**Kick-off: gantry sheet loader and unloader with sheet store**

Our integrators keep asking for a machine that feeds a flat-bed fibre laser through the night. It stores packs of raw sheet, lays single sheets on the laser's exchange table and takes the cut sheets off, loose parts included. An integrator fits each one to a customer's hall, places the control cabinet and completes the guarding. We expect 40 a year.

**Work**
- Steel sheet 3000 x 1500 mm, up to 500 kg each
- Packs up to 3 t, brought by fork truck; at least five packs in store
- Cut sheet off and fresh sheet on within 2 minutes
- Never two sheets at once
- Cut work leaves the cell for sorting
- Two shifts; cutting dust, oily sheet

**Given by the laser**
- Exchange table 1880 wide and 3640 long, in front of an enclosure 2480 wide
- Slats 4 mm thick across the table, every 100 mm, tips 910 mm above the floor and 60 mm above the table's side rims

**Site**
- Floor 17 x 9.5 m, laser included; clear height 4.0 m
- Installed mass 8.5 t without the laser
- No shipped piece longer than 12.0 m (40 ft container)
- 400 V three-phase, 15 kW; air at 0.6 MPa

**Safety**
- Raised loads stay up when power fails
- A held sheet stays held for 30 s when air fails
- An emergency stop wherever people operate the cell or hand material over

We saw, weld, turn, mill, laser-cut, fold and paint in house. Outside we have foundries, a gear cutter, moulders, a hardener, a galvaniser, forges, electronics assemblers and the usual drive and pneumatics dealers.

**Design reasoning**

**Where everything stands**

Fresh sheet, laser table and cut work need three stations in a row. I put the pick station at x = 0, the table at 4330 and a parts cart at 7500.

Six packs on the floor, each on a pallet 1.63 m wide, would add about 8 m of beam, and the 17 m floor rules that out. The packs therefore go into a tower behind the pick station, with six shelves 335 apart. An elevator serves it from the left, and a shuttle brings one pallet out under the gantry.

The fork truck sets a pack on pins 785 high. The elevator, lowered around them with an empty pallet, then rises and takes the pack. The cart carries cut work out behind the gantry.

**One beam, held from behind**

A bridge on two beams would keep the head's weight between its supports. It would also need a second beam of more than 500 kg and a row of front legs where shuttle, table and cart come out. I use one beam, 200 x 250 x 6, on four cantilever legs, with the ram 600 in front of it.

The price is a tipping moment. Ram and head frame (395 kg), two combs (374), cup frame (95) and sheet (500) make about 1364 kg, or 13.4 kN. On the top rail this pulls 13.4 x 538 / 240 = 30 kN forward. Steel shoulders back the rails and guide blocks, so this pull does not shear the screws.

The raised head passes under the long arms with 19 mm to spare. Their posts stand at y = 1720, behind the combs, and the foot braces stand behind the posts. The left leg is beyond the head's reach and can be shorter.

With the carriage over a leg, the arm sees about 22 kN m where the knee ends. At 200 x 200 x 8 that is about 60 MPa. The knee is narrower than the arm and bends the face it bears on, so posts and long arms have the 8 wall; feet and the short arm have 5.

**Picking up raw sheet and loose parts with one head**

Suction suits a whole sheet but leaves loose cut parts behind, so cut work needs support from below. Two separate heads would take a second carriage and ram, so both tools share one head.

- **Cups:** eighteen of 125 mm at -60 kPa hold 13.3 kN, 2.7 times the heaviest sheet. One sits at a corner and peels it up 40 mm beside an air nozzle. An eddy-current probe looks for a second sheet.
- **Combs:** two sets of 15 tines enter between the slats from both sides. A 12 mm tine in a 96 mm gap leaves 42 each side. Open tips stand 950 from the middle, just outside the table, and travel 940. Half a sheet puts 163 N on each tine at 585 mm; on a 12 x 40 section that is 30 MPa.
- **Strippers:** bars 20 mm beside the sheet hold it over the cart while the combs withdraw.

**Force on every axis**

| Axis | Needed | Available |
|---|---|---|
| Carriage | 1670 kg to accelerate | 2.45 kN, 1.5 m/s² before friction |
| Ram | 13.4 kN | 9.5 N m x 70 x 0.92 / 40 mm = 15.3 kN |
| Combs | friction and acceleration | 3.8 kN |
| Cup frame | 595 kg, 5.8 kN | 10 kN from four cylinders |
| Elevator | 3200 + 555 kg, 36.8 kN | 50 kN |
| Pallet puller | two rollers on 8° ramps, 2.2 kN | 4.3 kN |
| Shuttle, cart | rolling and acceleration | 2.45 kN each |

Carriage and ram use servos with racks, because they must stop at taught positions. The other motor-driven axes use braked gearmotors. The ram's brake needs 13.4 kN x 40 mm / 70 = 7.7 N m and has 18.

**Moving three tonnes between elevator and shelf**

Each elevator chain carries 18.4 kN. Chains give when a pallet rolls on or off, so the elevator does not hang on them while docked. Sprung catches stand in ratchet racks of 33.5 pitch, ten teeth to a shelf. They are also meant to catch the elevator if a chain or the drive fails. They are sized for a fall through one tooth, but from travel they need about 46 ms to spring out, so the fall can be longer. Its force has to be worked out, and the catches drop-tested.

A full pallet puts 7.8 kN on each 52 mm roller. That contact would roll grooves into structural angle, so the rollers run on welded strips of 450 HB wear steel. Ground ramps where elevator and tower meet take a step of 2.5 mm.

**Making 40 a year**

Castings and mouldings would need tooling for every size the integrators ask for. Frames are sawn tube and laser-cut plate, welded and painted. Shafts are turned and pinions hobbed. Guides, racks, bearings, chains, motors, cylinders and sensors are bought.

The weldments are too large for our mill. Rails, guide blocks and the carriage's rack are aligned on shims and bedded in 2 mm of cast epoxy. Weld shrinkage along a 4.8 m pad could use up the 1 mm of room in the rail's screw holes. The threads for the rails and the carriage's rack are therefore made after welding, with the aligned rail or rack as drill jig.

**Cables and hoses**

Leads climb the last leg and run along a tray behind the beam, through an energy chain to the carriage. A loop beside the ram feeds the head. Shuttle and cart have chains of their own. The cables bend at 122 mm, which is 8.7 diameters for the thickest (14 mm) and above their 7.5. The integrator's cabinet plugs into two connector boxes.

**Building it on site, and reaching it later**

1. Set out from the laser's table, stand the legs and level the beam on its studs.
2. Bed the rails, then fit carriage, ram and the bench-built head.
3. Bolt the tower's end frames together and add pallets, elevator, portal and hoist.
4. Lay the track, set shuttle and cart on their rails, then wire and teach.

A pin locks the raised ram for service. Elevator guide rollers come out through open slots with the elevator in place.

**Check against the brief**

- Sheet size: met; the pallet's stops leave 3016 x 1520 mm. 500 kg: to be tested; with the tines added below, the ram needs 13.4 + 0.8 = 14.2 of 15.3 kN, so its friction and gear losses have to be measured.
- 3 t packs: met; elevator 36.8 of 50 kN.
- Five packs in store: met, six shelves.
- Two-minute swap: to be tested. Carriage 30 s, ram 15, combs 13 and cups 6 make 64 s, before ramps, vacuum and peeling.
- Single sheets only: to be tested on oily stock.
- Cut work out of the cell: met for sheets and large parts, by the cart; missed for small loose parts, which fall through the gaps of 188 mm between the tines and 275 mm between the cart's bars. Each comb needs a tine in every slat gap, leaving 100 - 12 = 88 mm, and the cart a closed deck, whose plates and bars have to be laid out for 3 t of cut work. The 28 added tines weigh 85 kg and take 0.8 of the 1.9 kN that the ram has to spare; the smallest part they hold has to be tested.
- Two shifts, dust and oil: to be tested, once the life of guides, chains and welds is worked out.
- Table fit: to be tested. There are 10 mm beside the table at the open tips, 10 mm above and below the tines, and 6 mm between the strippers' notches and the slat tips. The head also tilts a little as beam and legs give, which uses up part of this; how much has to be calculated before release.
- Floor: met, 15.3 x 8.5 m. Height: met, 3.62 m.
- Mass 8.5 t: missed, about 9.7 t by estimate, and about 9.9 t with the added tines and the cart's deck. I see no cheap way to shed 1.4 t, so I ask the buyer whether the halls can carry it.
- Shipped length: met; with its tail unbolted the beam is 11.54 m.
- 15 kW: to be tested. The motors' ratings add up to 15.0 kW at their shafts, before losses, so the control must stagger their starts and rest the hoist while carriage or ram moves.
- Air at 0.6 MPa: met; with it the cup frame's cylinders give 10 kN and need 5.8.
- Power failure: met for the ram, whose brake needs 8.1 of its 18 N m with the added tines, and for the cup frame, where check valves trap air good for 10 kN against 5.8. Not shown for the elevator: its motor's brake must hold 36.8 kN x 86 mm / 98 = 32 N m, and its torque is still to be specified.
- Air failure: to be tested; the receiver should last 40 s.
- Emergency stops: met, at console, loading stand and cart.

One weak spot I don't accept: the ram has one brake and no second catch, so people must stay out from under it. Before release its hand-set lock pin must become a sprung bolt with a switch, and the gates may unlock only once the raised ram is set down on it. This need, a second hold on the raised ram beside its brake, is missed. The bolt's size has to be worked out, as the pin would press on the ram's wall with 13.4 kN / (12 x 5 mm) = 223 MPa, and harder with the added tines. So has the way it is drawn back, as all seven lanes of the carriage's energy chain are taken.

Two fits stay open, and their changes aren't in the model yet:

- The head's two dowels have 0.09 mm of room, less than the likely scatter of their holes. One hole in the ram's flange must become a slot.
- The pallet latch has only 0.25 mm of end play, less than the thickness tolerance of its 12 mm plate. It must be milled to thickness, or it can jam.

Weak spots I accept:

- The ram sags an estimated 8.6 mm at the table, so heights are taught there.
- The elevator's guide rollers pass its switch flags by 2.9 mm.

The model below still lacks the ram's sprung bolt, the closer tines and the cart's deck. I release it only with all three in, both fits changed, the elevator's brake and catches proven, the head's tilt calculated, and with the buyer's answer on mass.

design.py (build123d, millimetres) builds the pieces and their assembly, and ends with product, the parts list, where each made piece names the folder of its shop programs. Its other words: bodies: what moves as one, the first standing still; joins: how the copies of a body hold; joints: a tree, each at 0 in the pose drawn; stops: copies that meet at the end of a range; couples: gears, screws, belts and cables; cables: drawn only; order: each copy with the way it comes from, and how far; show: about six seconds of the product at work; stands: false if it is held, hung or bolted down; mounted: what a wall, door or bench holds; yearly: how many are made in a year; spec: the ratings, loads, sizes and flows of such a product; drives: what moves each axis; tools: tool points with their payload. Part 1 of 7:

FILE: design.py
"""Gantry sheet loader and unloader with storage tower, for a fibre laser that cuts 3000 x 1500 sheet.

X runs along the beam, Y away from the operator, Z up; the origin is on the floor under the ram.
"""

import math
from collections import defaultdict, namedtuple
from contextlib import contextmanager

from build123d import *


def grid(us, vs):
    return [(u, v) for u in us for v in vs]


def both(half):
    return (-half, half)


def row(count, pitch, first=None):
    """Evenly spaced places, about zero unless the first is given."""
    first = -(count - 1) * pitch / 2 if first is None else first
    return [first + k * pitch for k in range(count)]


def ring(count, diameter, first=0):
    angles = [math.radians(first + 360 * k / count) for k in range(count)]
    return [(diameter / 2 * math.cos(a), diameter / 2 * math.sin(a)) for a in angles]


# ================================================================ sizes

# ---- standards
PITCH = {3: 0.5, 5: 0.8, 6: 1, 8: 1.25, 10: 1.5, 12: 1.75, 14: 2, 16: 2, 18: 1, 20: 2.5, 22: 1, 30: 1.5}  # M18, M22 and M30 are fine
FINE_20 = 1.5  # of the track rollers and the lock pin
CLEAR = {3: 3.4, 5: 5.5, 6: 6.6, 8: 9, 10: 11, 12: 13.5, 16: 17.5, 20: 22}  # ISO 273
COARSE_5 = 5.8  # ISO 273 coarse, for the widely spaced screws of the slotted guards and the touch panel
CAP_HEAD = {3: (5.5, 2.5), 5: (8.5, 4), 6: (10, 5), 8: (13, 6), 10: (16, 8)}  # ISO 4762: head, key
BUTTON_HEAD = {5: (9.5, 3), 6: (10.5, 4)}  # ISO 7380: head, key
RIVET_NUT = {5: (7, 12), 6: (9, 14), 8: (11, 16), 12: (16, 22)}  # hole, length; for walls too thin to tap
HEXAGON = {12: (18, 7.5, 10.8), 14: (21, 8.8, 12.8), 16: (24, 10, 14.8), 20: (30, 12.5, 18)}  # ISO 4017, 4032: flats, head, nut
KEY = {32: (10, 8, 5, 3.3), 40: (12, 8, 5, 3.3), 60: (18, 11, 7, 4.4)}  # DIN 6885: b, h, t1, t2
SET_SCREW, END_THREAD = (8, 10), (12, 24)  # ISO 4026; M12 in the ends of shafts and rods
WIDE_WASHER = (22, 2)  # ISO 7094 M6
LOCK_WASHER, EARTH_LUG = (19.5, 2.5), (14, 3)  # DIN 25201 M12; ring lug M6 between toothed washers
CROSS_PIN = 8  # ISO 8752, at the ends of shafts too long for the mill to keyseat
SHOULDER_SCREW = (12, 12.25, 10, 16)  # ISO 7379: the shoulder and its length, the thread and its length
G_QUARTER = (13.16, 1.337)  # ISO 228 G1/4
SHAFT_PLAY, SHAFT_LEAD = 0.03, 1  # off each shaft, for hubs and bearing inserts; the chamfer at its ends
SWITCH_THREAD, SWITCH_LENGTH = 18, 90  # IEC 60947-5-2 barrel
SENSOR_BRACKET, SENSOR_Z, SENSOR_NOSE = (40, 65, 10), 45, 45  # an optical sensor's axis over the bracket's foot, and its lens before it

Guide = namedtuple("Guide", "rail_w rail_h screw sunk block_w body_w block_l height gap flange holes hole_d")
GUIDE_35 = Guide(34, 29, 8, 12, 100, 68, 112, 48, 7.5, 18, grid(both(31), both(41)), 10)  # ISO 12090 size 35
GUIDE_25 = Guide(23, 22, 6, 9, 70, 46, 84, 36, 5.5, 14, grid(both(22.5), both(28.5)), 6.6)  # ISO 12090 size 25

Bearing = namedtuple("Bearing", "bore race boss flange top collar bolt bolt_length bolt_hole holes")
BEARING_25 = Bearing(25, 52, 68, 14, 27, 41, 14, 30, 16, grid(both(49.5), [0]))  # UCFL205
BEARING_40 = Bearing(40, 80, 100, 16, 36, 51, 16, 35, 19, grid(both(72), [0]))  # UCFL208
BEARING_60 = Bearing(60, 110, 124, 17, 42, 62, 16, 35, 19, ring(4, 160, 45))  # UCFC212
SPIGOT = (135, 12)  # of the UCFC212
PILLOW_HEIGHT, PILLOW_FOOT, PILLOW_HALF, PILLOW_HOLES = 70, 27, 120, both(92)  # UCP212

Worm = namedtuple("Worm", "bore offset half width screw holes wheel collar clamp_screws")
WORM_63 = Worm(25, 63, 65, 106, 8, ring(4, 95, 45), 98, 70, grid([22], (119, 137)))
WORM_90 = Worm(40, 90, 100, 140, 10, ring(4, 130, 45), 140, 100, grid([32], (153, 172)))
COLLAR, CLAMP_COLLAR, COLLAR_SEAT = 20, (3, 42), 8  # beyond the housing: a keyed hollow shaft's collar, and a slit one

Chain = namedtuple("Chain", "pitch roller inside plate_h plate_t teeth links")
HOIST_CHAIN = Chain(38.1, 25.4, 25.4, 33, 6, 14, 87)  # ISO 606 24B-1; links between centres
PULLER_CHAIN = Chain(15.875, 10.16, 9.65, 14.7, 3.5, 13, 151)  # ISO 606 10B-1
HOIST_HUB, PULLER_HUB = (-45, 50), (-10, 46)  # about the teeth's middle

Gearing = namedtuple("Gearing", "module teeth face hub_d hub_l bore rack_teeth rack_w rack_back screw screw_y holes dowels")
X_GEAR = Gearing(3, 24, 30, 56, 20, 32, 937, 30, 26, 8, -16, row(70, 125, 100), ())
Z_GEAR = Gearing(4, 20, 40, 0, 0, 40, 69, 40, 35, 10, -22, row(4, 230, 60), both(230))
F_GEAR = Gearing(2, 30, 44, 45, 25, 25, 170, 24, 22, 6, -14, row(5, 240, 54), ())
PRESSURE_ANGLE, BACKLASH = 20, 0.15

SERVO_SIDE, SERVO_PILOT, SERVO_SHAFT, SERVO_FLANGE = 130, 110, 22, 12  # IEC 130 servo flange
SERVO_HOLES = ring(4, 145, 45)
CLAMP_SCREW, CLAMP_SEAT = (16.5, -20), 5  # across the slit hub on a servo's shaft: x, z; y
BRAKE_LENGTH, ENCODER_LENGTH, PLUG_Y, TERMINALS_Z = 60, 35, 85, 115
ROLLER_D, ROLLER_W, ROLLER_STUD, ROLLER_STUD_LENGTH = 52, 25, 20, 41  # KR52
ECCENTRIC, ROLLER_WASHER = (24, 18), (37, 3)  # the collar of the KRE52; ISO 7089 M20
BUFFER_LENGTH, BUMPER, BUMPER_Z = 60, (40, 25), 46  # a bumper's axis over its stop's foot
PLATE, THICK, CAP = 15, 20, 3  # structural plates; tube caps
# The weldments are too large for the mill. Rails, racks and blocks are aligned to 0.02 on shims, and bedded in cast epoxy
BED = 2
# The threads for the rails and the X rack are made after welding: each is aligned, clamped, and serves as the drill jig for its own seat.
# Under a pad the drill runs on through the wall of beam or ram, which is drawn without these holes
SPLICE_T = 12  # the end plate of a bolted tie, on a tapped pad

# ---- legs; a tube is (width, height, wall)
LEG_TUBE, BRACE_TUBE, BRACE_ANGLE = (200, 200, 5), (150, 100, 3), 30
HEAVY_TUBE = (*LEG_TUBE[:2], 8)  # posts and long arms, on whose faces the knees bear
LEG_HALF = LEG_TUBE[0] / 2
END_LEG_X, LEG_X = -2500, (1420, 6430, 10180)
END_POST_Y, POST_Y = 1070, 1720
END_FOOT, FOOT = (110, 1170), (900, 2330)  # the long foot's ends
ARM_FRONT, ARM_UNDER, ARM_TOP = 450, 1660, 1860
FOOT_TOP = PLATE + LEG_TUBE[1]
BRACE_RUN, KNEE_RUN, END_KNEE_RUN = 450, 290, 230
LEG_ANCHORS, FOOT_RIB, FOOT_RIBS = grid(both(135), [0]), (60, 180, 10), both(50)
STUDS, STUD_LENGTH, SEAT_SIZE = grid(both(135), both(65)), 130, (340, 200)

# ---- beam
BEAM_TUBE, BEAM_Y, BEAM_UNDER, BEAM_TOP = (200, 250, 6), 600, 1960, 2210
BEAM_START, BEAM_LENGTH, DIAPHRAGM = -2610, 4340, 8  # three lengths, for the saw
BEAM_TAIL, SPLICE_BAR, SPLICE_BOLTS = 1500, (600, 180), grid((50, 250), both(60))  # unbolted, the rest fits a 40 ft container
PAD, PAD_LENGTH, RACK_PAD_LENGTH, PAD_WIDTH = 12, 4800, 4500, 40  # bright flat
SEAT = PAD + BED
X_RAIL_START, TOP_RAIL_Y, FRONT_RAIL_Z, X_RACK_Y = -720, 538, 2000, 656
X_RAIL_HOLES, X_RACK_LENGTH = row(120, 80, 40), X_GEAR.rack_teeth * math.pi * X_GEAR.module
X_RANGE = (-200, 8450)
BUFFER_Y, CAM_Y = 650, 596
SHOULDER, BLOCK_SHOULDER, FLAG, SENSING_GAP = (10, 20), (280, 16, 12), (60, 30, 10), 4
FLAG_LEAD, SWITCH_OFF = FLAG[0] / 2 + 3, FLAG[2] + SENSING_GAP  # an end switch trips 3 past the range, 7 before the stop
TRAY, TRAY_START, TRAY_LENGTH, TRAY_Y = (200, 50, 2), -800, 5450, 880
TRAY_BRACKETS = row(4, 1700, 175)

# ---- carriage
CARRIAGE_HALF, X_BLOCKS, SADDLE_BACK = 380, (-290, -100, 100, 290), 960
SADDLE_UNDER = BEAM_TOP + SEAT + GUIDE_35.height + BED
SADDLE_TOP = SADDLE_UNDER + PLATE
FRONT_RAIL_Y = BEAM_Y - BEAM_TUBE[0] / 2 - SEAT
APRON_Y, APRON_UNDER = FRONT_RAIL_Y - GUIDE_35.height - BED - PLATE, 1945
X_DRIVE = (-240, X_RACK_Y + X_GEAR.module * X_GEAR.teeth / 2)
X_GEARBOX_LENGTH, X_SERVO_LENGTH = 260, 250
X_GEARBOX_SIDE, X_GEARBOX_PILOT, X_GEARBOX_HOLES, X_SHAFT_END = 115, 110, ring(4, 130), -65  # planetary gearbox size 115, shaft 32
X_KEY, X_SWITCHES = 36, grid(both(25), [CAM_Y])
CHEEK_X, WING_X, WING_Z = 195, (42, 250), (1870, 2630)
Z_SHAFT = (295, 2340)  # y, z
Z_GEARBOX_SIDE, Z_GEARBOX_TOP, Z_GEARBOX_HOLES, Z_SERVO_LENGTH = 140, 180, grid(both(55), both(55)), 290
Z_GEARBOX_PILOT = (80, 4)
Z_KEYS, Z_SHAFT_LENGTH, LONG_KEY = (70, CHEEK_X), 465, 90
Z_BLOCKS = (1960, 2460)
COVER_HALF, COVER_FRONT, COVER_Z, COVER_T, BACK_T = 510, -285, (1860, 2638), 2, 3
COVER_SCREWS, COVER_SCREW_Y, BACK_SCREW_X = row(3, 320), -28, 232
LOCK_PIN, LOCK_GAP, Z_SWITCH, Z_SWITCH_X = (85, 2690), 3, (90, 2300), 170
X_GUARD_FOLD, X_GUARD_UNDER = [(-70, -28), (-70, 70), (70, 70), (70, -28)], BEAM_TOP + 4  # about the pinion
Z_GUARD_FOLD, Z_GUARD_X = [(-34, 79), (71, 79), (71, -50), (-34, -50)], (Z_GEARBOX_SIDE - CHEEK_X + 2, CHEEK_X)  # about the shaft
Z_GUARD_TOP, DRIPS, DRIP_Z = Z_GUARD_FOLD[0][1] + COVER_T / 2, grid(both(30), [-5]), 14  # oil, over each pinion
LUBRICATOR = (420, 115)
BOX_SIZE, BOX_Y, BOX_SCREWS = (760, 160, 335), 880, grid(both(340), both(45))
BOX_LID_SCREWS, OUTLET_X, SENSOR_OUTLET_X, OUTLET_Z = grid(both(369), both(69)), row(7, 30, 160), row(3, 20, 40), (200, 120)
STRIP_X, STRIP_SCREWS, CABLE_SLOT, CABLE_SLOT_X, LANES = 60, both(62), (50, 120), -40, row(7, 16)
HOSE_HOLE, HOSE_SLOT = (420, 2000), (110, 40)
TOW_X, TOW_HALF, TOW_SCREWS, MOUNT_T = -150, 80, grid([0], both(72)), 10

# ---- energy chains of carriage, shuttle and cart; each is anchored half way along its stroke
LINK_HEIGHT, LINK_INSIDE, LINK_T, CHAIN_BEND, BEND_LINKS = 26, 116, 4, 125, 7
LINK_PITCH = 2 * CHAIN_BEND * math.sin(math.pi / 2 / BEND_LINKS)
MOVING_BEND = CHAIN_BEND * math.cos(math.pi / 2 / BEND_LINKS)  # the cables' radius between the crossbars
BEND_X, RUN_DROP = -2.5 * LINK_PITCH, 2 * CHAIN_BEND + LINK_HEIGHT + 1  # from the towed link to the bend, and to the lying run
LINK_PINS = [*grid(row(3, -LINK_PITCH, LINK_PITCH / 2), [0]), *[(BEND_X + x, z - CHAIN_BEND) for x, z in ring(2 * BEND_LINKS, 2 * CHAIN_BEND, 90)[:BEND_LINKS + 1]]]
LONG_RUN, SHORT_RUN, RUN_SCREWS = 82, 40, grid([0], both(72))  # links
GLIDE, GLIDE_LENGTH, GLIDE_START = (LINK_INSIDE + 2 * LINK_T, LINK_HEIGHT, TRAY[2]), 4000, 20  # the last from the fixed link's middle
TRAY_DROP = RUN_DROP + LINK_HEIGHT / 2 + TRAY[2]
TOW_Z = SADDLE_UNDER - MOUNT_T - LINK_HEIGHT / 2
TRAY_Z, TRAVEL_TRAY_X = TOW_Z - TRAY_DROP, 170

# ---- ram
RAM_TUBE, RAM_Z, FLANGE, FLANGE_SIDE, RAM_LID = (250, 250, 5), (1650, 3270), 20, 400, 20
RAM_HALF = RAM_TUBE[0] / 2
FLANGE_BOLTS = [spot for spot in grid(row(3, 165), row(3, 165)) if spot != (0, 0)]
DOWEL, DOWEL_SEAT, DOWEL_SLIP = 12.01, 11.97, 12.1  # ISO 8734, 12 m6; the hole that it is pressed into, and one that it slips into
HEAD_DOWEL, HEAD_DOWELS, RACK_DOWEL = 40, [(-80, -165), (80, 165)], 100
Z_RAIL_X, Z_RAIL_START, Z_RAIL_LENGTH, Z_RAIL_HOLES = 95, 1890, 1380, row(17, 80, 50)
WING_Y = RAM_HALF + SEAT + GUIDE_35.height + BED
WEB, Z_RACK_SUNK = (20, 125), 11
Z_RACK_Y = Z_SHAFT[0] - Z_GEAR.module * Z_GEAR.teeth / 2
Z_RACK_START, Z_RACK_LENGTH = Z_SHAFT[1] - 6 * math.pi * Z_GEAR.module, Z_GEAR.rack_teeth * math.pi * Z_GEAR.module
Z_SHAFT_BODY, Z_SHOULDERS = 48, (CHEEK_X + WEB[0] / 2 + Z_GEAR.face, 2 * CHEEK_X + 10)
SPACER_BORE = Z_GEAR.bore + 0.2
Z_RANGE, Z_OVERRUN = (-700, 0), 10
RAM_STOP, STOP_SCREWS = (240, 335, 25), grid(row(3, 80), [90])
ANVIL, ANVIL_BUMPERS, ANVIL_TOP = (85, 44), grid(both(21), [0]), RAM_Z[1] + RAM_LID + Z_RANGE[0] - Z_OVERRUN - BUMPER[1]
COVER_FOLD = [(x * (COVER_HALF - COVER_T / 2), y) for x, y in
              ((-1, WING_Y - COVER_FRONT), (-1, COVER_T / 2), (1, COVER_T / 2), (1, WING_Y - COVER_FRONT))]
BACK_WIDTH = COVER_HALF - COVER_T - BACK_SCREW_X
BACK_FOLD = [(-16, -BACK_T / 2), (BACK_WIDTH - BACK_T / 2, -BACK_T / 2), (BACK_WIDTH - BACK_T / 2, -42)]

# ---- head
HEAD_TUBE, HEAD_Z, HEAD_HALF = (50, 100, 4), 1460, 920
HEAD_UNDER, HEAD_TOP, YOKE_TOP = HEAD_Z - 50, HEAD_Z + 50, HEAD_Z + 150
INNER_Y, OUTER_Y, SIDE_BEAM_X, YOKE_Y = 675, 825, 480, 100
HEAD_INSIDE = INNER_Y - HEAD_TUBE[0] / 2
F_BLOCKS, BLOCK_PAD, LINK_X, LINK_PLATE = (270, 860), 10, (-840, -280), 12
F_SHAFT_Z, F_SHAFT_HALF, F_MOTOR_Y, F_TRAVEL = 1470, 772, -537, 940
F_HUB = F_GEAR.face + F_GEAR.hub_l / 2
F_PINS = (F_HUB, 2 * F_SHAFT_HALF - F_HUB)
STRIPPER_X, STRIPPER_HALF, STRIPPER_Z, STRIPPER_HEIGHT = 770, 1120, 1245, 75  # 20 beside the sheet
STRIPPER_T, STRIPPER_TUBE, HANGER_T = 4, (20, 40, 2), 8
COMB_X, COMB_POST_Y, COMB_TUBE, COMB_HALF = 1940, 1285, (60, 60, 5), 1320
SPINE_TUBE, SPINE_HALF, SPINE_UNDER = (80, 100, 4), 1460, 1255
FORK_TUBE, FORK_END, FORK_UNDER = (80, 80, 6), 200, HEAD_TOP + BLOCK_PAD + GUIDE_25.height + 2 * BED
COMB_RAIL_UNDER = FORK_UNDER + FORK_TUBE[1] - COMB_TUBE[1]
F_RAIL_LENGTH, F_RAIL_HOLES = 1680, row(28, 60, 30)
F_RACK_LENGTH, F_RACK_SUNK = F_GEAR.rack_teeth * math.pi * F_GEAR.module, 7
F_RACK_START, CARRIER_T, CARRIER_TOP = F_RACK_LENGTH - 9.5 * math.pi * F_GEAR.module, 10, 1590
F_SWITCHES, F_SWITCH_Z = both(90), -30  # the lower rack uncovers the left one when shut, the right one when open
F_SWITCH_Y = SENSING_GAP + F_GEAR.rack_w + CARRIER_T + FORK_TUBE[0] / 2 - OUTER_Y
ARM_END, FORK_STOP, FORK_STOP_SCREWS = 10, 8, grid(both(18), [0])
TINES, TINE, TINE_TIP = row(15, 200), (12, 40), 950  # twice the slat pitch
CUP_TUBE, CUP_TUBE_UNDER, CUP_TUBE_TOP, CUP_TUBE_HALF = (60, 40, 3), 1355, 1395, 1330
CUP_X, CUP_Y, CUP_D, CUP_TOP = row(3, 640), (-1300, -900, -300, 300, 900, 1300), 125, 1310  # the rows
STEM_TOP, ELBOW_Z, HOSE_BORE, MANIFOLD, MANIFOLD_SCREWS = 70, 1431, 15, (54, 70, 30), grid([0], both(20))
FLOW_VALVE, FLOAT_JOINT = (15, 30), (30, 24)
END_BAR_TUBE, END_BAR_Y, END_BAR_HALF, CUP_TIE_Y = HEAD_TUBE, 1240, 915, 485
CYLINDER_Y, GUIDE_ROD_Y, CYLINDER_Z, CYLINDER_PLATE, C_TRAVEL = 540, 430, 1437, 12, 150
CYLINDER_HOLES, GUIDE_ROD, BUSH_SEAT, BOLT_SLEEVE = grid(both(36), both(36)), 20, 25, (22, 4)  # ISO 21287, bore 80
BUSH, BUSH_FLANGE, STEM_SLEEVE = (GUIDE_ROD + 0.5, BUSH_SEAT + 0.06, CYLINDER_PLATE), (32, 5), (25, 4)
CORNER, PROBE_X, NOZZLE_X, CORNER_PLATE, PEEL_TRAVEL = (CUP_X[0], -1385), 150, -160, 8, 40
CUPS = grid(CUP_X, CUP_Y)[1:]  # the peel cup has the first corner to itself, 485 from its nearest neighbour
PEEL_NOSE, PEEL_PORT = (30, 26), 15  # M30 x 1.5; the vacuum's way in over the cup
DECK, DECK_T = (360, 35), 5
IO_BOX, IO_SIZE, IO_SCREWS, IO_LID_SCREWS = (20, 255), (200, 130, 66), grid(both(85), [0]), grid(both(93), both(58))
IO_GLANDS, IO_GLAND_Z, DECK_SLOT, DECK_SLOT_SIZE = row(9, 20), 45, (50, 135), (140, 30)
MAST, MAST_TUBE, MAST_TOP = (465, -115), (30, 30, 2), 2580
BOARD, BOARD_HOLES, BOARD_Z, BOARD_PLUG_Y = (180, 90, 1.6), grid((-70, -10, 70), both(38)), 10, -15
VALVES, VALVE_SCREWS = (40, -285), grid(both(62), [0])
EJECTORS, EJECTOR_SCREWS = grid([-75], row(3, 50, -85)), grid(both(52), [0])
RECEIVER, RECEIVER_X, RECEIVER_FOOT, RECEIVER_SCREWS = (90, 800), -250, 4, both(62)

# ---- tower
TOWER_Y, TOWER_X, TOWER_HALF, TOWER_TOP, TOWER_CAP = 3925, 980, 1675, 3240, 10
TOWER_WIDTH, TOWER_LENGTH = 2 * (TOWER_X - LEG_HALF), 2 * (TOWER_HALF - LEG_HALF)  # between the posts
TOWER_ANCHORS = grid([0], both(150))
TOP_TUBE, TIE_TUBE, TIE_Z, TIE_OUT, STUB_LENGTH = (180, 110, 5), (80, 80, 5), row(4, 970, 175), 40, 285
TIE_PLATE, TIE_BOLTS, TIE_LENGTH = (150, 80), grid(both(58), [0]), TOWER_LENGTH - 2 * (PLATE + SPLICE_T)
STUB_FLANGE, STUB_BOLTS = (300, 300), grid(both(125), both(125))
GUARD_T, GUARD_HEIGHT, END_GUARD, SIDE_GUARD, GUARD_SCREW_Z = 1.5, 966, 1750, 1570, 20
END_GUARD_SCREWS, SIDE_GUARD_SCREWS, SIDE_GUARDS = row(3, 840), row(3, 750), both(787)
SLOT, SLOTS_ACROSS, END_SLOT_PITCH, SIDE_SLOT_PITCH, SLOT_ROWS = (125, 40), 4, 215, 190, row(17, 50)
SHELVES, STORED, DRAWN, SHELF_ANGLE = row(6, 335, 1215), 5, 3, (80, 80, 10)  # the pallets' undersides; EN 10056-1
SHELF_HALF, SHELF_X, BRIDGE_X = TOWER_LENGTH / 2, (-1090, 960), (-1090, -880)  # at the angles' heels
PALLET_TUBE, PALLET_TUBES, PALLET_HALF, PALLET_END = (50, 100, 4), (-790, -270, 270, 790), 815, 1508  # the treads clear the angles' root radius, 10
SLAT_TUBE, SLATS, PALLET_ROLLERS, ROLLER_Z = (60, 20, 2), row(6, 590), both(715), 20
WEAR_STRIP, WEAR_T, WEAR_EDGE = (550, 35), 5, 20  # the rollers' hard lane; from the angle's heel, clear of its root radius
SHELF_STRIPS, LIFT_STRIPS = 3, 4  # in one lane; the shuttle's is as long as a shelf's
RAIL_DROP = ROLLER_D / 2 - ROLLER_Z + WEAR_T + SHELF_ANGLE[2]  # from a pallet's underside to its rail's
HOOK_Y, HOOK_REACH, HOOK_T, STOP_BLOCK = 1450, 22, 12, 30
RAIL_TOP, RAIL_FACE, BUMPER_Y = SHELF_ANGLE[2] - RAIL_DROP, SHELF_HALF - SHELF_ANGLE[2], 1520  # from a pallet's underside and middle
SKID, SKID_LEAD, SKID_Z = (66, RAIL_FACE - 2 - PALLET_END - THICK), (25, 6), 5  # 2 off the upright
SHEET_STOP, SHEET_STOPS_BESIDE, SHEET_STOPS_AT_ENDS = (40, 20, 110), (770, 935), 400  # 10 beside the pack, 8 before its ends
LATCH_PIVOT, LATCH_T, LATCH_PIN, LATCH_RANGE, LATCH_OPEN = (-640, 85), 12, (35, -13), (0, 12.5), 8.5  # x, z on the back end
LATCH_BLOCK, LATCH_BLOCK_X, LATCH_PLAY = (30, 33, 15), -800, 3
LEDGE_TOP = SHELF_ANGLE[1] + WEAR_T - RAIL_DROP  # of latch block and keeper, over a pallet's underside
RAIL_GAP, SCARF_GAP = 4, 6  # along the rails, at the shuttle and at the elevator
RAMP_ANGLE, RAMP_RUN, RAMP_LENGTH = 8, 30, BRIDGE_X[1] - BRIDGE_X[0] - WEAR_EDGE  # the piece of a lane that lies on a mitre

# ---- lift portal and elevator
PORTAL_TUBE, PORTAL_X, PORTAL_HALF, PORTAL_TOP = (250, 250, 6), -1610, 1766, 3610
PORTAL_SIDE = PORTAL_TUBE[0] / 2
LINTEL_TUBE, LINTEL_Z, PORTAL_TIE_Y = (150, 150, 5), 3460, 1708
LINTEL_PLATE, LINTEL_BOLTS = (226, 170), grid(both(95), both(55))
GUIDE_BAR, GUIDE_BAR_Z, HEAD_CHEEK_Y, CHEEK_GUSSET = (60, 30), (70, 3100), 95, (185, 160, 10)
HOIST_X, HOIST_Z, HOIST_SHAFT_HALF, PILLOW_Y = -1865, 170, 1935, 100  # the drive at the foot
IDLER_Z, IDLER_SHAFT = HOIST_Z + HOIST_CHAIN.links * HOIST_CHAIN.pitch, 360
HOIST_MOTOR_Y, HOIST_BOX, HOIST_OFFSET, HOIST_FEET = -760, 200, 315, grid((-180, 495), (35, 165))
HOIST_SEAT = PLATE + THICK
STUB_SHAFT, HOIST_SHAFT_Y, TORQUE_TUBE = 450, -880, (76, 8)  # three short shafts, and two tubes that float between gear couplings
COUPLING_HUB, COUPLING_SLEEVE, COUPLING_GAP, COUPLING_SCREWS = (94, 95), (140, 110), 6, both(80)
JOURNAL = (105, 60)  # its length outside and inside the tube
HOIST_KEYS, SPROCKET_KEYS = (50, 170, 270, 400), (50, PORTAL_HALF + STUB_SHAFT - HOIST_SHAFT_HALF)
TORQUE_SPANS = ((STUB_SHAFT - HOIST_SHAFT_HALF, HOIST_SHAFT_Y), (HOIST_SHAFT_Y + STUB_SHAFT, HOIST_SHAFT_HALF - STUB_SHAFT))
CABLE_HANGER = (100, 2050)  # y, z on the back post
PORTAL_ANCHORS, PORTAL_JACKS, BED_ANCHORS = grid((-420, 60), both(160)), grid((-470, 130), both(160)), grid((-400, 150), [-40])
HOOD_HALF, HOOD_Y, HOOD_SLOT, HOOD_SCREWS = 122, (-63, 175), (44, 46), grid((PILLOW_Y - 15, PILLOW_Y + 15), [-100])  # about a foot sprocket
HOOD_FOLDS = {end: [(end * x, z) for x, z in ((HOOD_HALF, -50), (HOOD_HALF, 128), (-HOOD_HALF, 128), (-HOOD_HALF, -145))] for end in (-1, 1)}
SHAFT_GUARD, SHAFT_GUARD_SPANS = (170, 235, 2), ((-1634, HOIST_MOTOR_Y - 4), (HOIST_MOTOR_Y + HOIST_BOX + 4, 1634))
GUARD_FEET, GUARD_FOOT_X = ((-1400, -950), (-350, 1400)), 135
LIFT_X, LIFT_LEVEL = -1990, 880  # a pallet's middle and underside on the elevator
LIFT_WORK, LIFT_RANGE = (-310, 2015), (-330, 2050)  # between the end switches; between the buffers
LIFT_END_TUBE, LIFT_END_X, LIFT_END_Y = (100, 250, 6), (-2880, -1100), 1535
LIFT_INSIDE, LIFT_OUTSIDE = LIFT_END_Y - 50, LIFT_END_Y + 50
LIFT_END_Z = LIFT_LEVEL - RAIL_DROP - LIFT_END_TUBE[1] / 2
LIFT_TUBE, LIFT_BEAMS, LIFT_BEAM_Z, LIFT_RAIL_X = (100, 150, 5), (-2825, -1270), 705, (-3470, SHELF_X[0] - SCARF_GAP)
LIFT_LANE_X = LIFT_RAIL_X[1] + WEAR_EDGE + WEAR_STRIP[1] - RAMP_LENGTH  # where ramp and strips meet
GUIDE_ROLLERS, SIDE_PLATE_Z = grid(both(GUIDE_BAR[0] / 2 + ROLLER_D / 2 + 0.1), (-175, 415)), 620  # each is set, by up to 1, with its eccentric
GUIDE_PAD, GUIDE_PAD_Z, GUIDE_PAD_SCREWS = (130, 80, 4), 175, grid(both(48), [0])  # runs 2 off the bar's face
LUG_X, LUG_Z, LUG_T, ANCHOR_BOLTS, ANCHOR_Z = -1990, 930, 20, both(50), both(80)
TENSIONER_Z, TENSIONER_PIN_Z, TENSIONER_STUD_Y, EAR_HALF, EAR_T = (-190, -125), -170, 52, 64, 20
TENSIONER_EARS = (TENSIONER_Z[1] - EAR_T, TENSIONER_Z[1])
TENSIONER_STUD_Z = (ANCHOR_Z[0], TENSIONER_EARS[0] - 20)
SIDE_FACE, SIDE_PLATE_TOP, POST_FACE = LIFT_OUTSIDE + THICK, 450, PORTAL_HALF - PORTAL_SIDE
LIFT_UNDER, LOW_BUFFER_Y = LIFT_END_Z - LIFT_END_TUBE[1] / 2, 1520
BUFFER_POST = LIFT_UNDER + LIFT_RANGE[0] - BUFFER_LENGTH - 2 * THICK - PLATE
# A sprung catch at each end of the elevator stands in a ratchet rack, and is drawn back only for travel
CATCH_PITCH, CATCH_TEETH, RACK_X = (SHELVES[1] - SHELVES[0]) / 10, range(-10, 63), (-150, -135, -90)  # tips, roots, back; from the guide bar
CATCH, CATCH_Z, CATCH_NOSE, CATCH_STROKE, CATCH_PLAY = (130, 50, 40), 80, 30, 20, 0.3  # the nose in degrees
CATCH_TIP, CATCH_GUIDES, SOLENOID_X = RACK_X[1] - 1, (-250, -170), -305
SOLENOID, SOLENOID_FOOT, SOLENOID_SCREWS = (100, 50), 6, grid((-85, -15), both(34))
LIFT_SWITCH, TOOTH_COUNTER, SLACK_SWITCH_Z, SHELF_SENSOR = (100, -50), (-142, -50), 112, (150, -30)  # the last: x, and its turn
HUB, HUB_SIZE, HUB_SCREWS = (190, 190), (60, 200, 25), grid([0], both(88))
PULLER_X, PULLER_REACH, PULLER_HALF, PULLER_ROLLERS = -2850, 425, 152, both(125)
PULLER_WORK, PULLER_RANGE = (-404, 1590), (-415, 1600)  # pallet on the elevator and at home; between the bumpers
KEEPER, HOLD_DOWN_X, PULLER_SKID_Z = (20, 10), both(70), 30
KEEPER_UNDER = LEDGE_TOP - KEEPER[1]
PULLER_STUDS = grid(PULLER_ROLLERS, [ROLLER_Z]) + grid(HOLD_DOWN_X, [KEEPER_UNDER - 0.5 - ROLLER_D / 2])
PULLER_SWITCHES = [(PULLER_X + end + side * 20, PULLER_SKID_Z + PLATE / 2) for side, end in zip((-1, 1), PULLER_WORK)]
PULLER_STOP_X, PULLER_STOP_SCREWS = PULLER_X + PULLER_RANGE[0] - PULLER_HALF - BUMPER[1], grid([-THICK / 2], both(14))
PULLER_LUG, PULLER_LUG_Y = (60, 135, 12), 1390
PULLER_TUBE, PULLER_TUBE_Z, PULLER_PIN, HOOK_DROP = (50, 50, 5), 48, (20, 122), 35  # so much lower, the pins pass under the hooks
PULLER_ARM_Y = 1425  # a pin reaches from here through the hook to under the latch
CHAIN_Y, CHAIN_Z, PULLER_IDLER_X, OUTRIGGER_T = 1450, 826, -1150, PLATE
PULLER_DRIVE_X = PULLER_IDLER_X - PULLER_CHAIN.links * PULLER_CHAIN.pitch
PULLER_SHAFT = (-1530, 1634)
PULLER_PINS = [y - PULLER_SHAFT[0] for y in both(CHAIN_Y - PULLER_HUB[1] + 12)]
DOG_T, DOG_Y, DOG_HOLES = 6, both(12), (-21, -9, 10, 21)
CHAIN_GUIDE, CHAIN_GUIDE_SCREWS = (1400, 45, 50), row(3, 600)

# ---- loading stand under the elevator
STAND_TUBE, STAND_TOP, STAND_HALF, STAND_ROWS = (80, 120, 4), 340, 1270, row(3, 815)
STAND_PINS, STAND_PIN, STAND_LEGS = (-560, -190, 190, 560), (50, 445), row(3, 1200)
SOLE_Z, SOLE_T = 58, THICK  # the plate under a leg, on its levelling foot

# ---- track, shuttle and parts cart
TRACK_TUBE, TRACK_TOP, GAUGE_HALF, TRACK_FRONT, TRACK_LENGTH = (100, 100, 4), 530, 825, -1700, 3650
TRACK_LEGS, TRACK_BACK, TRACK_RAIL = (100, 1850, 3600, 5300), 5600, 30
FRONT_STUDS, FRONT_ANCHORS, STOP_X, STOP_Z, STOP_POST = grid(both(90), [0]), grid([0], both(100)), 100, 800, 305
DUCT, DUCT_X, DUCT_Y = (180, 150, 3), 640, (300, 3000)
FLOOR_DUCT, FLOOR_DUCT_HALF, FLOOR_DUCTS = (100, 50, 2), 825, ((0, 3490), (9365, 2440))  # for the motor leads
WHEEL_D, WHEEL_FLANGE, WHEEL_HUB_D, WHEEL_X, WHEEL_W, WHEEL_TREAD, WHEEL_HUB = 160, 184, 64, 796, 72, 42, 18  # each flange runs 2 off its rail
AXLE_HALF, AXLE_Y, HANGER_X, HANGER_HALF = WHEEL_X + WHEEL_W + 4, 1380, 724, 110  # the bearings stand outside the hangers, 1 from the wheels
SHUTTLE_TUBE, CHASSIS_X, SHUTTLE_END_Y, SHUTTLE_RAIL_HALF, TORQUE_PLATE = (80, 120, 4), row(3, 784), 1535, -BRIDGE_X[1] - RAIL_GAP, 12
SHUTTLE_BEAM_TUBE, SHUTTLE_HALF, SHUTTLE_TOW_Y = (80, 100, 4), 865, 1300  # 41 under a pallet, which sags 13 when full
SHUTTLE_Z = LIFT_LEVEL - RAIL_DROP - SHUTTLE_TUBE[1] / 2
AXLE_MOTOR_X = -SHUTTLE_TUBE[0] / 2 - TORQUE_PLATE
AXLE_PINS = [AXLE_HALF - x for x in both(WHEEL_X + WHEEL_W - WHEEL_HUB / 2)]
SHUTTLE_RANGE = (-25, TOWER_Y)
CART, CART_TUBE, CART_Z, CART_HALF, CART_END_Y = (7500, -570), (80, 80, 5), 520, 925, 1595
CART_BAR_TUBE, CART_BARS, CART_POST_Z, SILL_POST_TUBE = (80, 60, 3), row(8, 355), 250, (60, 60, 3)
SILL_X, SILL_HALF, SILL_POSTS, TOW_POST_Y, TOW_POST_Z = 764, AXLE_Y - HANGER_HALF - PLATE, both(450), -1500, 60
FLOOR_STRIP, STRIP_LENGTH, FLOOR_ANCHORS = (160, PLATE), 2340, grid([52], row(3, 1045, 125))
FLOOR_RAIL, FLOOR_RAIL_START, FLOOR_RAIL_LENGTH = (30, 55), -2300, 3550
CART_UNDER, CART_AXLE_Z = CART_Z - CART_TUBE[1] / 2, FLOOR_STRIP[1] + FLOOR_RAIL[1] + WHEEL_D / 2
CART_RANGE, CART_SENSOR_Y = (-100, 3800), (FLOOR_RAIL_START + 20, FLOOR_RAIL_START + 2 * FLOOR_RAIL_LENGTH - 20)  # it is unloaded behind the gantry

# ---- fence, console, connector boxes; the rest of the fence, its gates and light curtains belong to the site
FENCE_TUBE, FENCE_POST_TUBE, FENCE_PANEL, FENCE_Z, FENCE_TOP = (30, 30, 2), (40, 40, 4), (1030, 1040), 185, 1230
FENCE_START, FENCE_Y, BACK_FENCE, FENCE_SCREWS, MESH_PITCH = -3440, 1634, (-2130, 6000), (150, 890), 50
FENCE_ANCHORS = grid([0], both(75))
CONSOLE, CONSOLE_SIZE, CONSOLE_Z, CONSOLE_T, CONSOLE_END = (-4505, -1045), (660, 90, 430), 1035, 2, 10
CONSOLE_BASE, CONSOLE_FEET, CONSOLE_POLE, CONSOLE_BORE, SHELF_T = (380, 230), grid(both(140), both(75)), (42, 5), 30, 8
CONSOLE_FOLD = [(y * CONSOLE_SIZE[1] / 2 + (y < 0) * CONSOLE_T / 2, z * (CONSOLE_SIZE[2] - CONSOLE_T) + CONSOLE_T / 2)
                for y, z in ((1, 0), (-1, 0), (-1, 1), (1, 1))]
SCREEN_Z, SCREEN_CUT, SCREEN_SCREWS = 255, (540, 290), grid(both(282), both(120))
BUTTON_X, BUTTON_Z, CONSOLE_SCREWS = (60, 165, 280), 50, grid(both(325), (60, 370))
PANEL_Z, PANEL_T, CONNECTOR_SCREWS, AIR_SCREWS = 900, 10, grid(both(60), both(165)), grid(both(60), [-330])
EARTH_SCREW = (-60, -215)
STATION, STATION_Z, STATION_SCREWS = (75, 130, 60), 1120, grid([0], both(75))  # stop stations at cart and loading stand

# ---- the laser that is served
TABLE_X, TABLE_HALF, TABLE_Y, TABLE_TOP, SLAT_PITCH = 4330, 940, (-2080, 1560), 910, 100
TABLE_FEET = grid(both(870), (70, 2680))
LASER_X, LASER_SIZE, LASER_FEET, FOOT_SOCKET = 3345, (2480, 3150, 2255), grid((150, 2330), (150, 3000)), (78, 100)


# ================================================================ features
# A feature runs along "X", "Y" or "Z" over a span; its outline is in the two other coordinates, in x, y, z order.

RIGHT, LEFT, BACK, FRONT, UP, DOWN = (1, 0, 0), (-1, 0, 0), (0, 1, 0), (0, -1, 0), (0, 0, 1), (0, 0, -1)
CUT, CENTRE, SIDES = Mode.SUBTRACT, ((0, 0),), (-1, 1)


def pull(sketch, axis, span, mode=Mode.ADD):
    low, high = sorted(span)
    plane, way = {"X": (Plane.YZ.offset(low), RIGHT), "Y": (Plane.XZ.offset(-low), BACK), "Z": (Plane.XY.offset(low), UP)}[axis]
    extrude(plane * sketch.sketch, amount=high - low, dir=way, mode=mode)


def block(xs, ys, zs, mode=Mode.ADD):
    with Locations(tuple(sum(span) / 2 for span in (xs, ys, zs))):
        Box(*(abs(span[1] - span[0]) for span in (xs, ys, zs)), mode=mode)


def slab(axis, size, span, radius=0, spots=CENTRE, mode=Mode.ADD):
    with BuildSketch(mode=Mode.PRIVATE) as outline:
        with Locations(*spots):
            if radius:
                RectangleRounded(*size, radius)
            else:
                Rectangle(*size)
    pull(outline, axis, span, mode)


def disc(axis, diameter, span, spots=CENTRE, mode=Mode.ADD):
    with BuildSketch(mode=Mode.PRIVATE) as outline:
        with Locations(*spots):
            Circle(diameter / 2)
    pull(outline, axis, span, mode)


def holes(axis, diameter, span, spots=CENTRE):
    disc(axis, diameter, span, spots, CUT)


def obround(axis, size, span, spots=CENTRE, turn=0, mode=Mode.ADD):
    with BuildSketch(mode=Mode.PRIVATE) as outline:
        with Locations(*spots):
            SlotOverall(*size, rotation=turn)
    pull(outline, axis, span, mode)


def prism(axis, corners, span, mode=Mode.ADD):
    with BuildSketch(mode=Mode.PRIVATE) as outline:
        Polygon(*corners, align=None)
    pull(outline, axis, span, mode)


def flats(across, span, sides=6, mode=Mode.ADD):
    with BuildSketch(mode=Mode.PRIVATE) as outline:
        RegularPolygon(across / 2, sides, major_radius=False, rotation=0 if sides == 6 else 180 / sides)
    pull(outline, "Z", span, mode)


def tube(axis, section, span):
    """Cold-formed box section, EN 10219."""
    width, height, wall = section
    with BuildSketch(mode=Mode.PRIVATE) as outline:
        RectangleRounded(width, height, 2 * wall)
        RectangleRounded(width - 2 * wall, height - 2 * wall, wall, mode=CUT)
    pull(outline, axis, span)


def turned(profile):
    """A body of revolution about Z through (radius, z) corners."""
    with BuildSketch(Plane.XZ, mode=Mode.PRIVATE) as half:
        Polygon(*profile, align=None)
    revolve(half.sketch, Axis.Z)


def folded(axis, middle_line, thickness, span):
    """Sheet bent at each corner of its middle line, with an inside radius of one thickness."""
    with BuildSketch(mode=Mode.PRIVATE) as outline:
        with BuildLine():
            FilletPolyline(*middle_line, radius=1.5 * thickness)
        trace(line_width=thickness)
    pull(outline, axis, span)


def keyway(bore, span):
    width, _, _, depth = KEY[bore]
    holes("Z", bore, span)
    block((0, bore / 2 + depth), both(width / 2), span, CUT)


def hub_bore(bore, span, outside, z, pinned):
    """A bore with a cross pin's hole at z, or else with a keyway and a set screw's."""
    if pinned:
        holes("Z", bore, span)
        holes("Y", CROSS_PIN, both(outside / 2), [(0, z)])
    else:
        keyway(bore, span)
        set_screw_hole(outside, z)


def keyseats(bore, length, places):
    width, _, depth, _ = KEY[bore]
    obround("X", (length, width), (bore / 2 - depth, bore), grid([0], places), 90, CUT)


def end_thread(face):
    """A blind thread in a shaft's lower end, with its core hole and the drill's point."""
    (size, depth), core = END_THREAD, 5.1
    with BuildSketch(Plane.XZ, mode=Mode.PRIVATE) as half:
        Polygon((0, face), (size / 2, face), (size / 2, face + depth), (core, face + depth), (core, face + depth + 5), (0, face + depth + 8), align=None)
    revolve(half.sketch, Axis.Z, mode=CUT)


def set_screw_hole(outside, z):
    holes("Y", SET_SCREW[0], (0, outside / 2), [(0, z)])


# ================================================================ families of pieces


def sawn(axis, section, span):
    with BuildPart() as length:
        tube(axis, section, span)
    return length.part


def flat(size, thickness, radius=0, hole=0, spots=()):
    """A rectangular plate on z = 0, with holes of one size."""
    with BuildPart() as plate:
        slab("Z", size, (0, thickness), radius)
        if hole:
            holes("Z", hole, (0, thickness), spots)
    return plate.part


def bar(axis, size, span):
    with BuildPart() as length:
        slab(axis, size, span)
    return length.part


def round_bar(diameter, length):
    with BuildPart() as pin:
        disc("Z", diameter, (0, length))
    return pin.part


def pipe(section, length):
    diameter, wall = section
    with BuildPart() as hollow:
        disc("Z", diameter, (0, length))
        holes("Z", diameter - 2 * wall, (0, length))
    return hollow.part


def cap(section):
    """Closes a tube's end, and leaves half its wall as a land for the weld."""
    width, height, wall = section
    return flat((width - wall, height - wall), CAP, 1.5 * wall)

def angle_rail(span, scarf=0, hand=1, upright_holes=(), flange_holes=(), both_ends=False):
    """A front rail (hand 1), or a back one (-1) before it is turned round. Where elevator and tower meet, its left (-1) or
    right (1) end is mitred."""
    width, height, wall = SHELF_ANGLE
    heel = span[scarf > 0]
    with BuildPart() as rail:
        prism("X", [(0, 0), (width, 0), (width, wall), (wall, wall), (wall, height), (0, height)],  # without its root radius
              (hand * span[0], hand * (span[1] + width * (scarf > 0))))
        if scarf:
            for way in SIDES if both_ends else [hand]:
                split(bisect_by=Plane((way * heel, 0, 0), z_dir=(-way * scarf, scarf, 0)))
        if upright_holes:
            holes("Y", SWITCH_THREAD, (0, wall), [(hand * x, RAIL_DROP + z) for x, z in upright_holes])
        if flange_holes:
            holes("Z", CLEAR[8], (0, wall), [(hand * x, y) for x, y in flange_holes])
    return rail.part


def channel(section, length):
    width, height, wall = section
    with BuildPart() as trough:
        block((0, length), both(width / 2), (0, height))
        block((0, length), both(width / 2 - wall), (wall, height), CUT)
    return trough.part


def brace(run):
    """A mitred strut whose long face leaves the level member `run` from the post."""
    slope, depth = math.radians(BRACE_ANGLE), BRACE_TUBE[1]
    length = run / math.sin(slope)
    with BuildPart() as strut:
        tube("Z", BRACE_TUBE, (0, length))
        prism("X", [(-depth / 2, 0), (depth / 2, 0), (depth / 2, depth * math.tan(slope))], both(BRACE_TUBE[0]), CUT)
        prism("X", [(-depth / 2, length), (depth / 2, length - depth / math.tan(slope)), (depth / 2, length)], both(BRACE_TUBE[0]), CUT)
    return strut.part


def rib(size):
    """It stands on z = 0 against x = 0."""
    reach, height, thickness = size
    with BuildPart() as web:
        prism("Y", [(0, 0), (reach, 0), (reach, 15), (15, height), (0, height)], both(thickness / 2))
    return web.part


def seat_pad(length, screw, places, edge=PAD_WIDTH / 2):
    """Origin: on the foot of the rail or rack."""
    with BuildPart() as pad:
        block((0, length), (-edge, PAD_WIDTH - edge), (-SEAT, -BED))
        holes("Z", screw, (-SEAT, 0), [(x, 0) for x in places if x < length])
    return pad.part


def plain_shaft(bore, length):
    seat = (bore - SHAFT_PLAY) / 2
    turned([(0, 0), (seat - SHAFT_LEAD, 0), (seat, SHAFT_LEAD), (seat, length - SHAFT_LEAD), (seat - SHAFT_LEAD, length), (0, length)])


def keyed_shaft(bore, length, places):
    with BuildPart() as shaft:
        plain_shaft(bore, length)
        keyseats(bore, LONG_KEY, places)
    return shaft.part


def pinned_shaft(bore, length, places):
    with BuildPart() as shaft:
        plain_shaft(bore, length)
        holes("Y", CROSS_PIN, both(bore), grid([0], places))
    return shaft.part


def pinion(gear, pinned=False):
    """Involute spur teeth on z = 0, a tooth and the keyway toward +X, the hub above."""
    pressure, pitch_r = math.radians(PRESSURE_ANGLE), gear.module * gear.teeth / 2
    base, root, tip = pitch_r * math.cos(pressure), pitch_r - 1.25 * gear.module, pitch_r + gear.module
    fillet_r = 0.48 * gear.module

    def flank(tooth, side, radius, aside=0):
        roll = math.acos(min(base / radius, 1))
        half = (math.pi * gear.module / 2 - BACKLASH) / (2 * pitch_r) + math.tan(pressure) - pressure - math.tan(roll) + roll
        angle = 2 * math.pi * tooth / gear.teeth + side * (half + aside / radius)
        return (radius * math.cos(angle), radius * math.sin(angle))

    outline = []
    for tooth in range(gear.teeth):
        for side in SIDES:
            outline.append(ThreePointArc(*[flank(tooth, side, root + up * fillet_r, out * fillet_r) for up, out in ((0, 1), (0.3, 0.3), (1, 0))]))
            outline.append(Spline([flank(tooth, side, radius) for radius in row(7, (tip - root - fillet_r) / 6, root + fillet_r)]))
        outline += [Line(flank(tooth, -1, tip), flank(tooth, 1, tip)), Line(flank(tooth, 1, root, fillet_r), flank(tooth + 1, -1, root, fillet_r))]
    with BuildPart() as wheel:
        extrude(Face(Wire([curve.edge() for curve in outline])), amount=gear.face, dir=UP)
        if gear.hub_l:
            disc("Z", gear.hub_d, (gear.face, gear.face + gear.hub_l))
            hub_bore(gear.bore, (0, gear.face + gear.hub_l), gear.hub_d, gear.face + gear.hub_l / 2, pinned)
        else:
            keyway(gear.bore, (0, gear.face))
        lead_ins(gear.bore, (0, gear.face + gear.hub_l))
    return wheel.part


def lead_ins(bore, span, size=0.5):
    """Chamfers both mouths of a bore along Z."""
    with Locations(Pos(0, 0, span[0] + size / 2), Pos(0, 0, span[1] - size / 2) * Rot(180, 0, 0)):
        Cone(bore / 2 + size, bore / 2, size, mode=CUT)


def guard(width, pitch, screws):
    """Slotted sheet in two fields; every other row is shifted half a pitch."""
    slots = [(field + x, z) for field in both(width / 4 - 10) for k, z in enumerate(SLOT_ROWS) for x in row(SLOTS_ACROSS - k % 2, pitch)]
    with BuildPart() as sheet:
        slab("Y", (width, GUARD_HEIGHT), (-GUARD_T, 0), 5)
        obround("Y", SLOT, (-GUARD_T, 0), slots, mode=CUT)
        holes("Y", COARSE_5, (-GUARD_T, 0), grid(screws, both((TIE_Z[1] - TIE_Z[0]) / 2 - GUARD_SCREW_Z)))
    return sheet.part


def guard_tie(length, screws):
    with BuildPart() as tie:
        tube("X", TIE_TUBE, both(length / 2))
        holes("Y", 5, (-TIE_TUBE[0], 0), grid(screws, both(GUARD_SCREW_Z)))
    return tie.part


# ================================================================ legs and beam


def make_leg_post():
    return sawn("Z", HEAVY_TUBE, (0, ARM_UNDER - FOOT_TOP))


def make_leg_arm():
    return sawn("Y", HEAVY_TUBE, (0, POST_Y + LEG_HALF - ARM_FRONT))


def make_end_leg_arm():
    return sawn("Y", LEG_TUBE, (0, END_POST_Y + LEG_HALF - ARM_FRONT))


def make_leg_foot():
    return sawn("Y", LEG_TUBE, (0, FOOT[1] - FOOT[0]))


def make_end_leg_foot():
    return sawn("Y", LEG_TUBE, (0, END_FOOT[1] - END_FOOT[0]))


def make_leg_brace():
    return brace(BRACE_RUN)


def make_leg_knee():
    return brace(KNEE_RUN)


def make_end_leg_knee():
    return brace(END_KNEE_RUN)


def make_leg_cap():
    return cap(LEG_TUBE)


def make_leg_plate():
    return flat((330, 200), PLATE, 15, CLEAR[20], LEG_ANCHORS)


def make_foot_rib():
    return rib(FOOT_RIB)


def make_seat_plate():
    return flat(SEAT_SIZE, THICK, 15, CLEAR[20], STUDS)


def make_beam_plate():
    return flat(SEAT_SIZE, THICK, 15, 20, STUDS)


def make_beam_length():
    return sawn("X", BEAM_TUBE, (0, BEAM_LENGTH))


def spliced_length(length):
    """Origin: in the splice."""
    with BuildPart() as beam:
        tube("X", BEAM_TUBE, (0, length))
        holes("Y", CLEAR[16], both(BEAM_TUBE[0]), SPLICE_BOLTS)
    return beam.part


def make_beam_head():
    return spliced_length(BEAM_LENGTH - BEAM_TAIL)


def make_beam_tail():
    return spliced_length(BEAM_TAIL)


def make_splice_bar():
    return flat(SPLICE_BAR, THICK, 15, 16, [(side * x, y) for side in SIDES for x, y in SPLICE_BOLTS])


def make_beam_diaphragm():
    with BuildPart() as plate:
        slab("X", (BEAM_TUBE[0] - 4, BEAM_TUBE[1] - 4), (0, DIAPHRAGM), 10)
        holes("X", 10, (0, DIAPHRAGM), [(0, -100)])  # vent
    return plate.part


def make_rail_pad():
    return seat_pad(PAD_LENGTH, GUIDE_35.screw, X_RAIL_HOLES, GUIDE_35.rail_w / 2 + BED)


def make_rail_shoulder():
    """Takes the 30 kN with which the overhanging head pulls the top rail forward, and the weight on the front rail."""
    with BuildPart() as shoulder:
        block((0, PAD_LENGTH), (-SHOULDER[0], 0), (0, SHOULDER[1]))
    return shoulder.part


def make_rack_pad():
    return seat_pad(RACK_PAD_LENGTH, X_GEAR.screw, X_GEAR.holes)


def make_buffer_bracket():
    with BuildPart() as bracket:
        prism("X", [(-38, 0), (38, 0), (38, 90), (20, 110), (-20, 110), (-38, 90)], (-PLATE, 0))
        holes("X", 12, (-PLATE, 0), [(0, SADDLE_UNDER + PLATE / 2 - BEAM_TOP)])
    return bracket.part


def make_switch_flag():
    return flat(FLAG[:2], FLAG[2], 3)


def make_tray_bracket():
    reach = TRAY_Y + TRAY[0] / 2 - BEAM_Y - BEAM_TUBE[0] / 2
    with BuildPart() as bracket:
        prism("X", [(0, -40), (50, -40), (reach, -15), (reach, 0), (50, 0), (20, 150), (0, 150)], both(4))
    return bracket.part


def make_cable_tray():
    return channel(TRAY, TRAY_LENGTH)


def make_glide_channel():
    """Lies upside down over the fixed cables, level with the lying run; beyond the fixed link the sagging upper run glides on it."""
    return channel(GLIDE, GLIDE_LENGTH)


def make_run_anchor():
    """One under each ear of an energy chain's fixed link, and over each ear of the carriage's towed link."""
    return flat((30, 26), MOUNT_T, 3, 5, CENTRE)


def make_service_panel():
    with BuildPart() as panel:
        slab("Z", (170, 600), (0, PANEL_T), 10, [(0, -100)])
        holes("Z", 6, (0, PANEL_T), [*CONNECTOR_SCREWS, *AIR_SCREWS, EARTH_SCREW])
    return panel.part


def make_station_plate():
    return flat((STATION[0], 175), PANEL_T, 6, 6, STATION_SCREWS)


def make_sensor_bracket():
    """It stands on z = 0, and the sensor looks along +X."""
    width, height, thickness = SENSOR_BRACKET
    with BuildPart() as bracket:
        block(both(thickness / 2), both(width / 2), (0, height))
        holes("X", SWITCH_THREAD, both(thickness), [(0, SENSOR_Z)])
    return bracket.part


# ================================================================ carriage and ram


def block_holes(places, across):
    """The screw holes of size 35 blocks that run along the first coordinate."""
    return [(place + u, across + v) for place in places for u, v in GUIDE_35.holes]


def make_saddle():
    """Origin: the middle of its lower front edge."""
    span, (drive_x, drive_y) = (0, PLATE), (X_DRIVE[0], X_DRIVE[1] - APRON_Y)
    with BuildPart() as saddle:
        block(both(CARRIAGE_HALF), (0, SADDLE_BACK - APRON_Y), span)
        holes("Z", CLEAR[10], span, block_holes(X_BLOCKS, TOP_RAIL_Y - APRON_Y))
        holes("Z", X_GEARBOX_PILOT + 1, span, [(drive_x, drive_y)])  # with room to set the mesh
        holes("Z", 8, span, [(drive_x + u, drive_y + v) for u, v in X_GEARBOX_HOLES])
        holes("Z", SWITCH_THREAD, span, [(x, y - APRON_Y) for x, y in X_SWITCHES])
        holes("Z", 6, span, [(x, BOX_Y + y - APRON_Y) for x, y in BOX_SCREWS])
        holes("Z", 5, span, [(STRIP_X, BOX_Y + y - APRON_Y) for y in STRIP_SCREWS])
        slab("Z", CABLE_SLOT, span, 12, [(CABLE_SLOT_X, TRAY_Y - APRON_Y)], CUT)
    return saddle.part


def make_block_shoulder():
    """Backs a pair of guide blocks, so that their screws carry no shear. Origin: on the blocks' rail, half way between them."""
    (length, width, height), side, top = BLOCK_SHOULDER, GUIDE_35.block_w / 2 + BED, GUIDE_35.height + BED
    with BuildPart() as shoulder:
        block(both(length / 2), (side, side + width), (top - height, top))
    return shoulder.part


def make_apron():
    with BuildPart() as apron:
        block(both(CARRIAGE_HALF), (0, PLATE), (0, SADDLE_UNDER - APRON_UNDER))
        holes("Y", CLEAR[10], (0, PLATE), block_holes(X_BLOCKS, FRONT_RAIL_Z - APRON_UNDER))
        slab("Y", (300, 120), (0, PLATE), 30, [(0, 210)], CUT)
    return apron.part


def make_carriage_cheek():
    """Origin: on the lift's cross shaft. The left one takes the gearbox, the right one the bearing."""
    front, low, high, span = WING_Y + PLATE, WING_Z[0] + 10, WING_Z[1] - 10, (0, THICK)
    corners = [(front, low), (340, low), (APRON_Y, APRON_UNDER), (APRON_Y, SADDLE_TOP), (585, SADDLE_TOP),
               (585, SADDLE_TOP + 30), (360, high), (front, high)]
    with BuildPart() as cheek:
        prism("X", [(y - Z_SHAFT[0], z - Z_SHAFT[1]) for y, z in corners], span)
        holes("X", Z_GEARBOX_PILOT[0], span)
        holes("X", CLEAR[10], span, Z_GEARBOX_HOLES)
        holes("X", BEARING_40.bolt, span, BEARING_40.holes)
        slab("X", (110, 220), span, 30, [(15, -240)], CUT)
    return cheek.part


def make_carriage_wing():
    """Origin: over the lift rail, at half its height. The notch takes the anvil."""
    span, middle = both(PLATE / 2), sum(WING_Z) / 2
    with BuildPart() as wing:
        block([x - Z_RAIL_X for x in WING_X], span, [z - middle for z in WING_Z])
        block([WING_X[0] + x - Z_RAIL_X for x in (0, ANVIL[0])], span, (ANVIL_TOP - THICK - middle, WING_Z[1] - middle), CUT)
        holes("Y", CLEAR[10], span, [(x, z - middle) for z, x in block_holes(Z_BLOCKS, 0)])
        holes("Y", 6, span, grid([BACK_SCREW_X - Z_RAIL_X], COVER_SCREWS))
    return wing.part


def make_stop_anvil():
    return flat(ANVIL, THICK, 5, 8, ANVIL_BUMPERS)


def make_lock_bracket():
    """Origin: the lock pin. It straddles the wing's top, so close to the ram that the pin is hardly bent."""
    wing, top = WING_Y - LOCK_PIN[0], WING_Z[1] - LOCK_PIN[1]
    with BuildPart() as bracket:
        prism("X", [(-30, -30), (wing - 60, top - 35), (wing, top - 35), (wing, top), (wing + PLATE, top), (wing + PLATE, top - 50),
                    (wing + 35, top - 50), (wing + 35, -10), (wing, 30), (-30, 30)], (0, PLATE))
        holes("X", 20, (0, PLATE))
    return bracket.part


def make_switch_bracket():
    """Origin: the switch's axis."""
    with BuildPart() as bracket:
        block((0, THICK), (-25, WING_Y - Z_SWITCH[0]), both(25))
        holes("X", SWITCH_THREAD, (0, THICK))
    return bracket.part


def make_x_guard():
    with BuildPart() as shroud:
        folded("Z", X_GUARD_FOLD, BACK_T, (BACK_T, SADDLE_UNDER - X_GUARD_UNDER))
    return shroud.part


def make_x_guard_floor():
    (_, front), _, (half, back), _ = X_GUARD_FOLD
    with BuildPart() as floor:
        slab("Z", (2 * half, back - front), (0, BACK_T), 1.5 * BACK_T, [(0, (front + back) / 2)])
    return floor.part


def make_z_guard():
    with BuildPart() as hood:
        folded("X", Z_GUARD_FOLD, COVER_T, Z_GUARD_X)
        holes("Z", CLEAR[12], (0, Z_GUARD_TOP), DRIPS)
    return hood.part


def make_z_guard_side():
    """Shuts the hood beside the right pinion, and is notched for the shaft."""
    (front, top), _, (back, bottom), _ = Z_GUARD_FOLD
    span, notch = (0, BACK_T), Z_SHAFT_BODY + 6
    with BuildPart() as side:
        slab("X", (back - front - COVER_T, top - bottom - COVER_T), span, 3, [((front + back) / 2, (top + bottom) / 2)])
        obround("X", (notch - 2 * front, notch), span, [(front, 0)], mode=CUT)
    return side.part
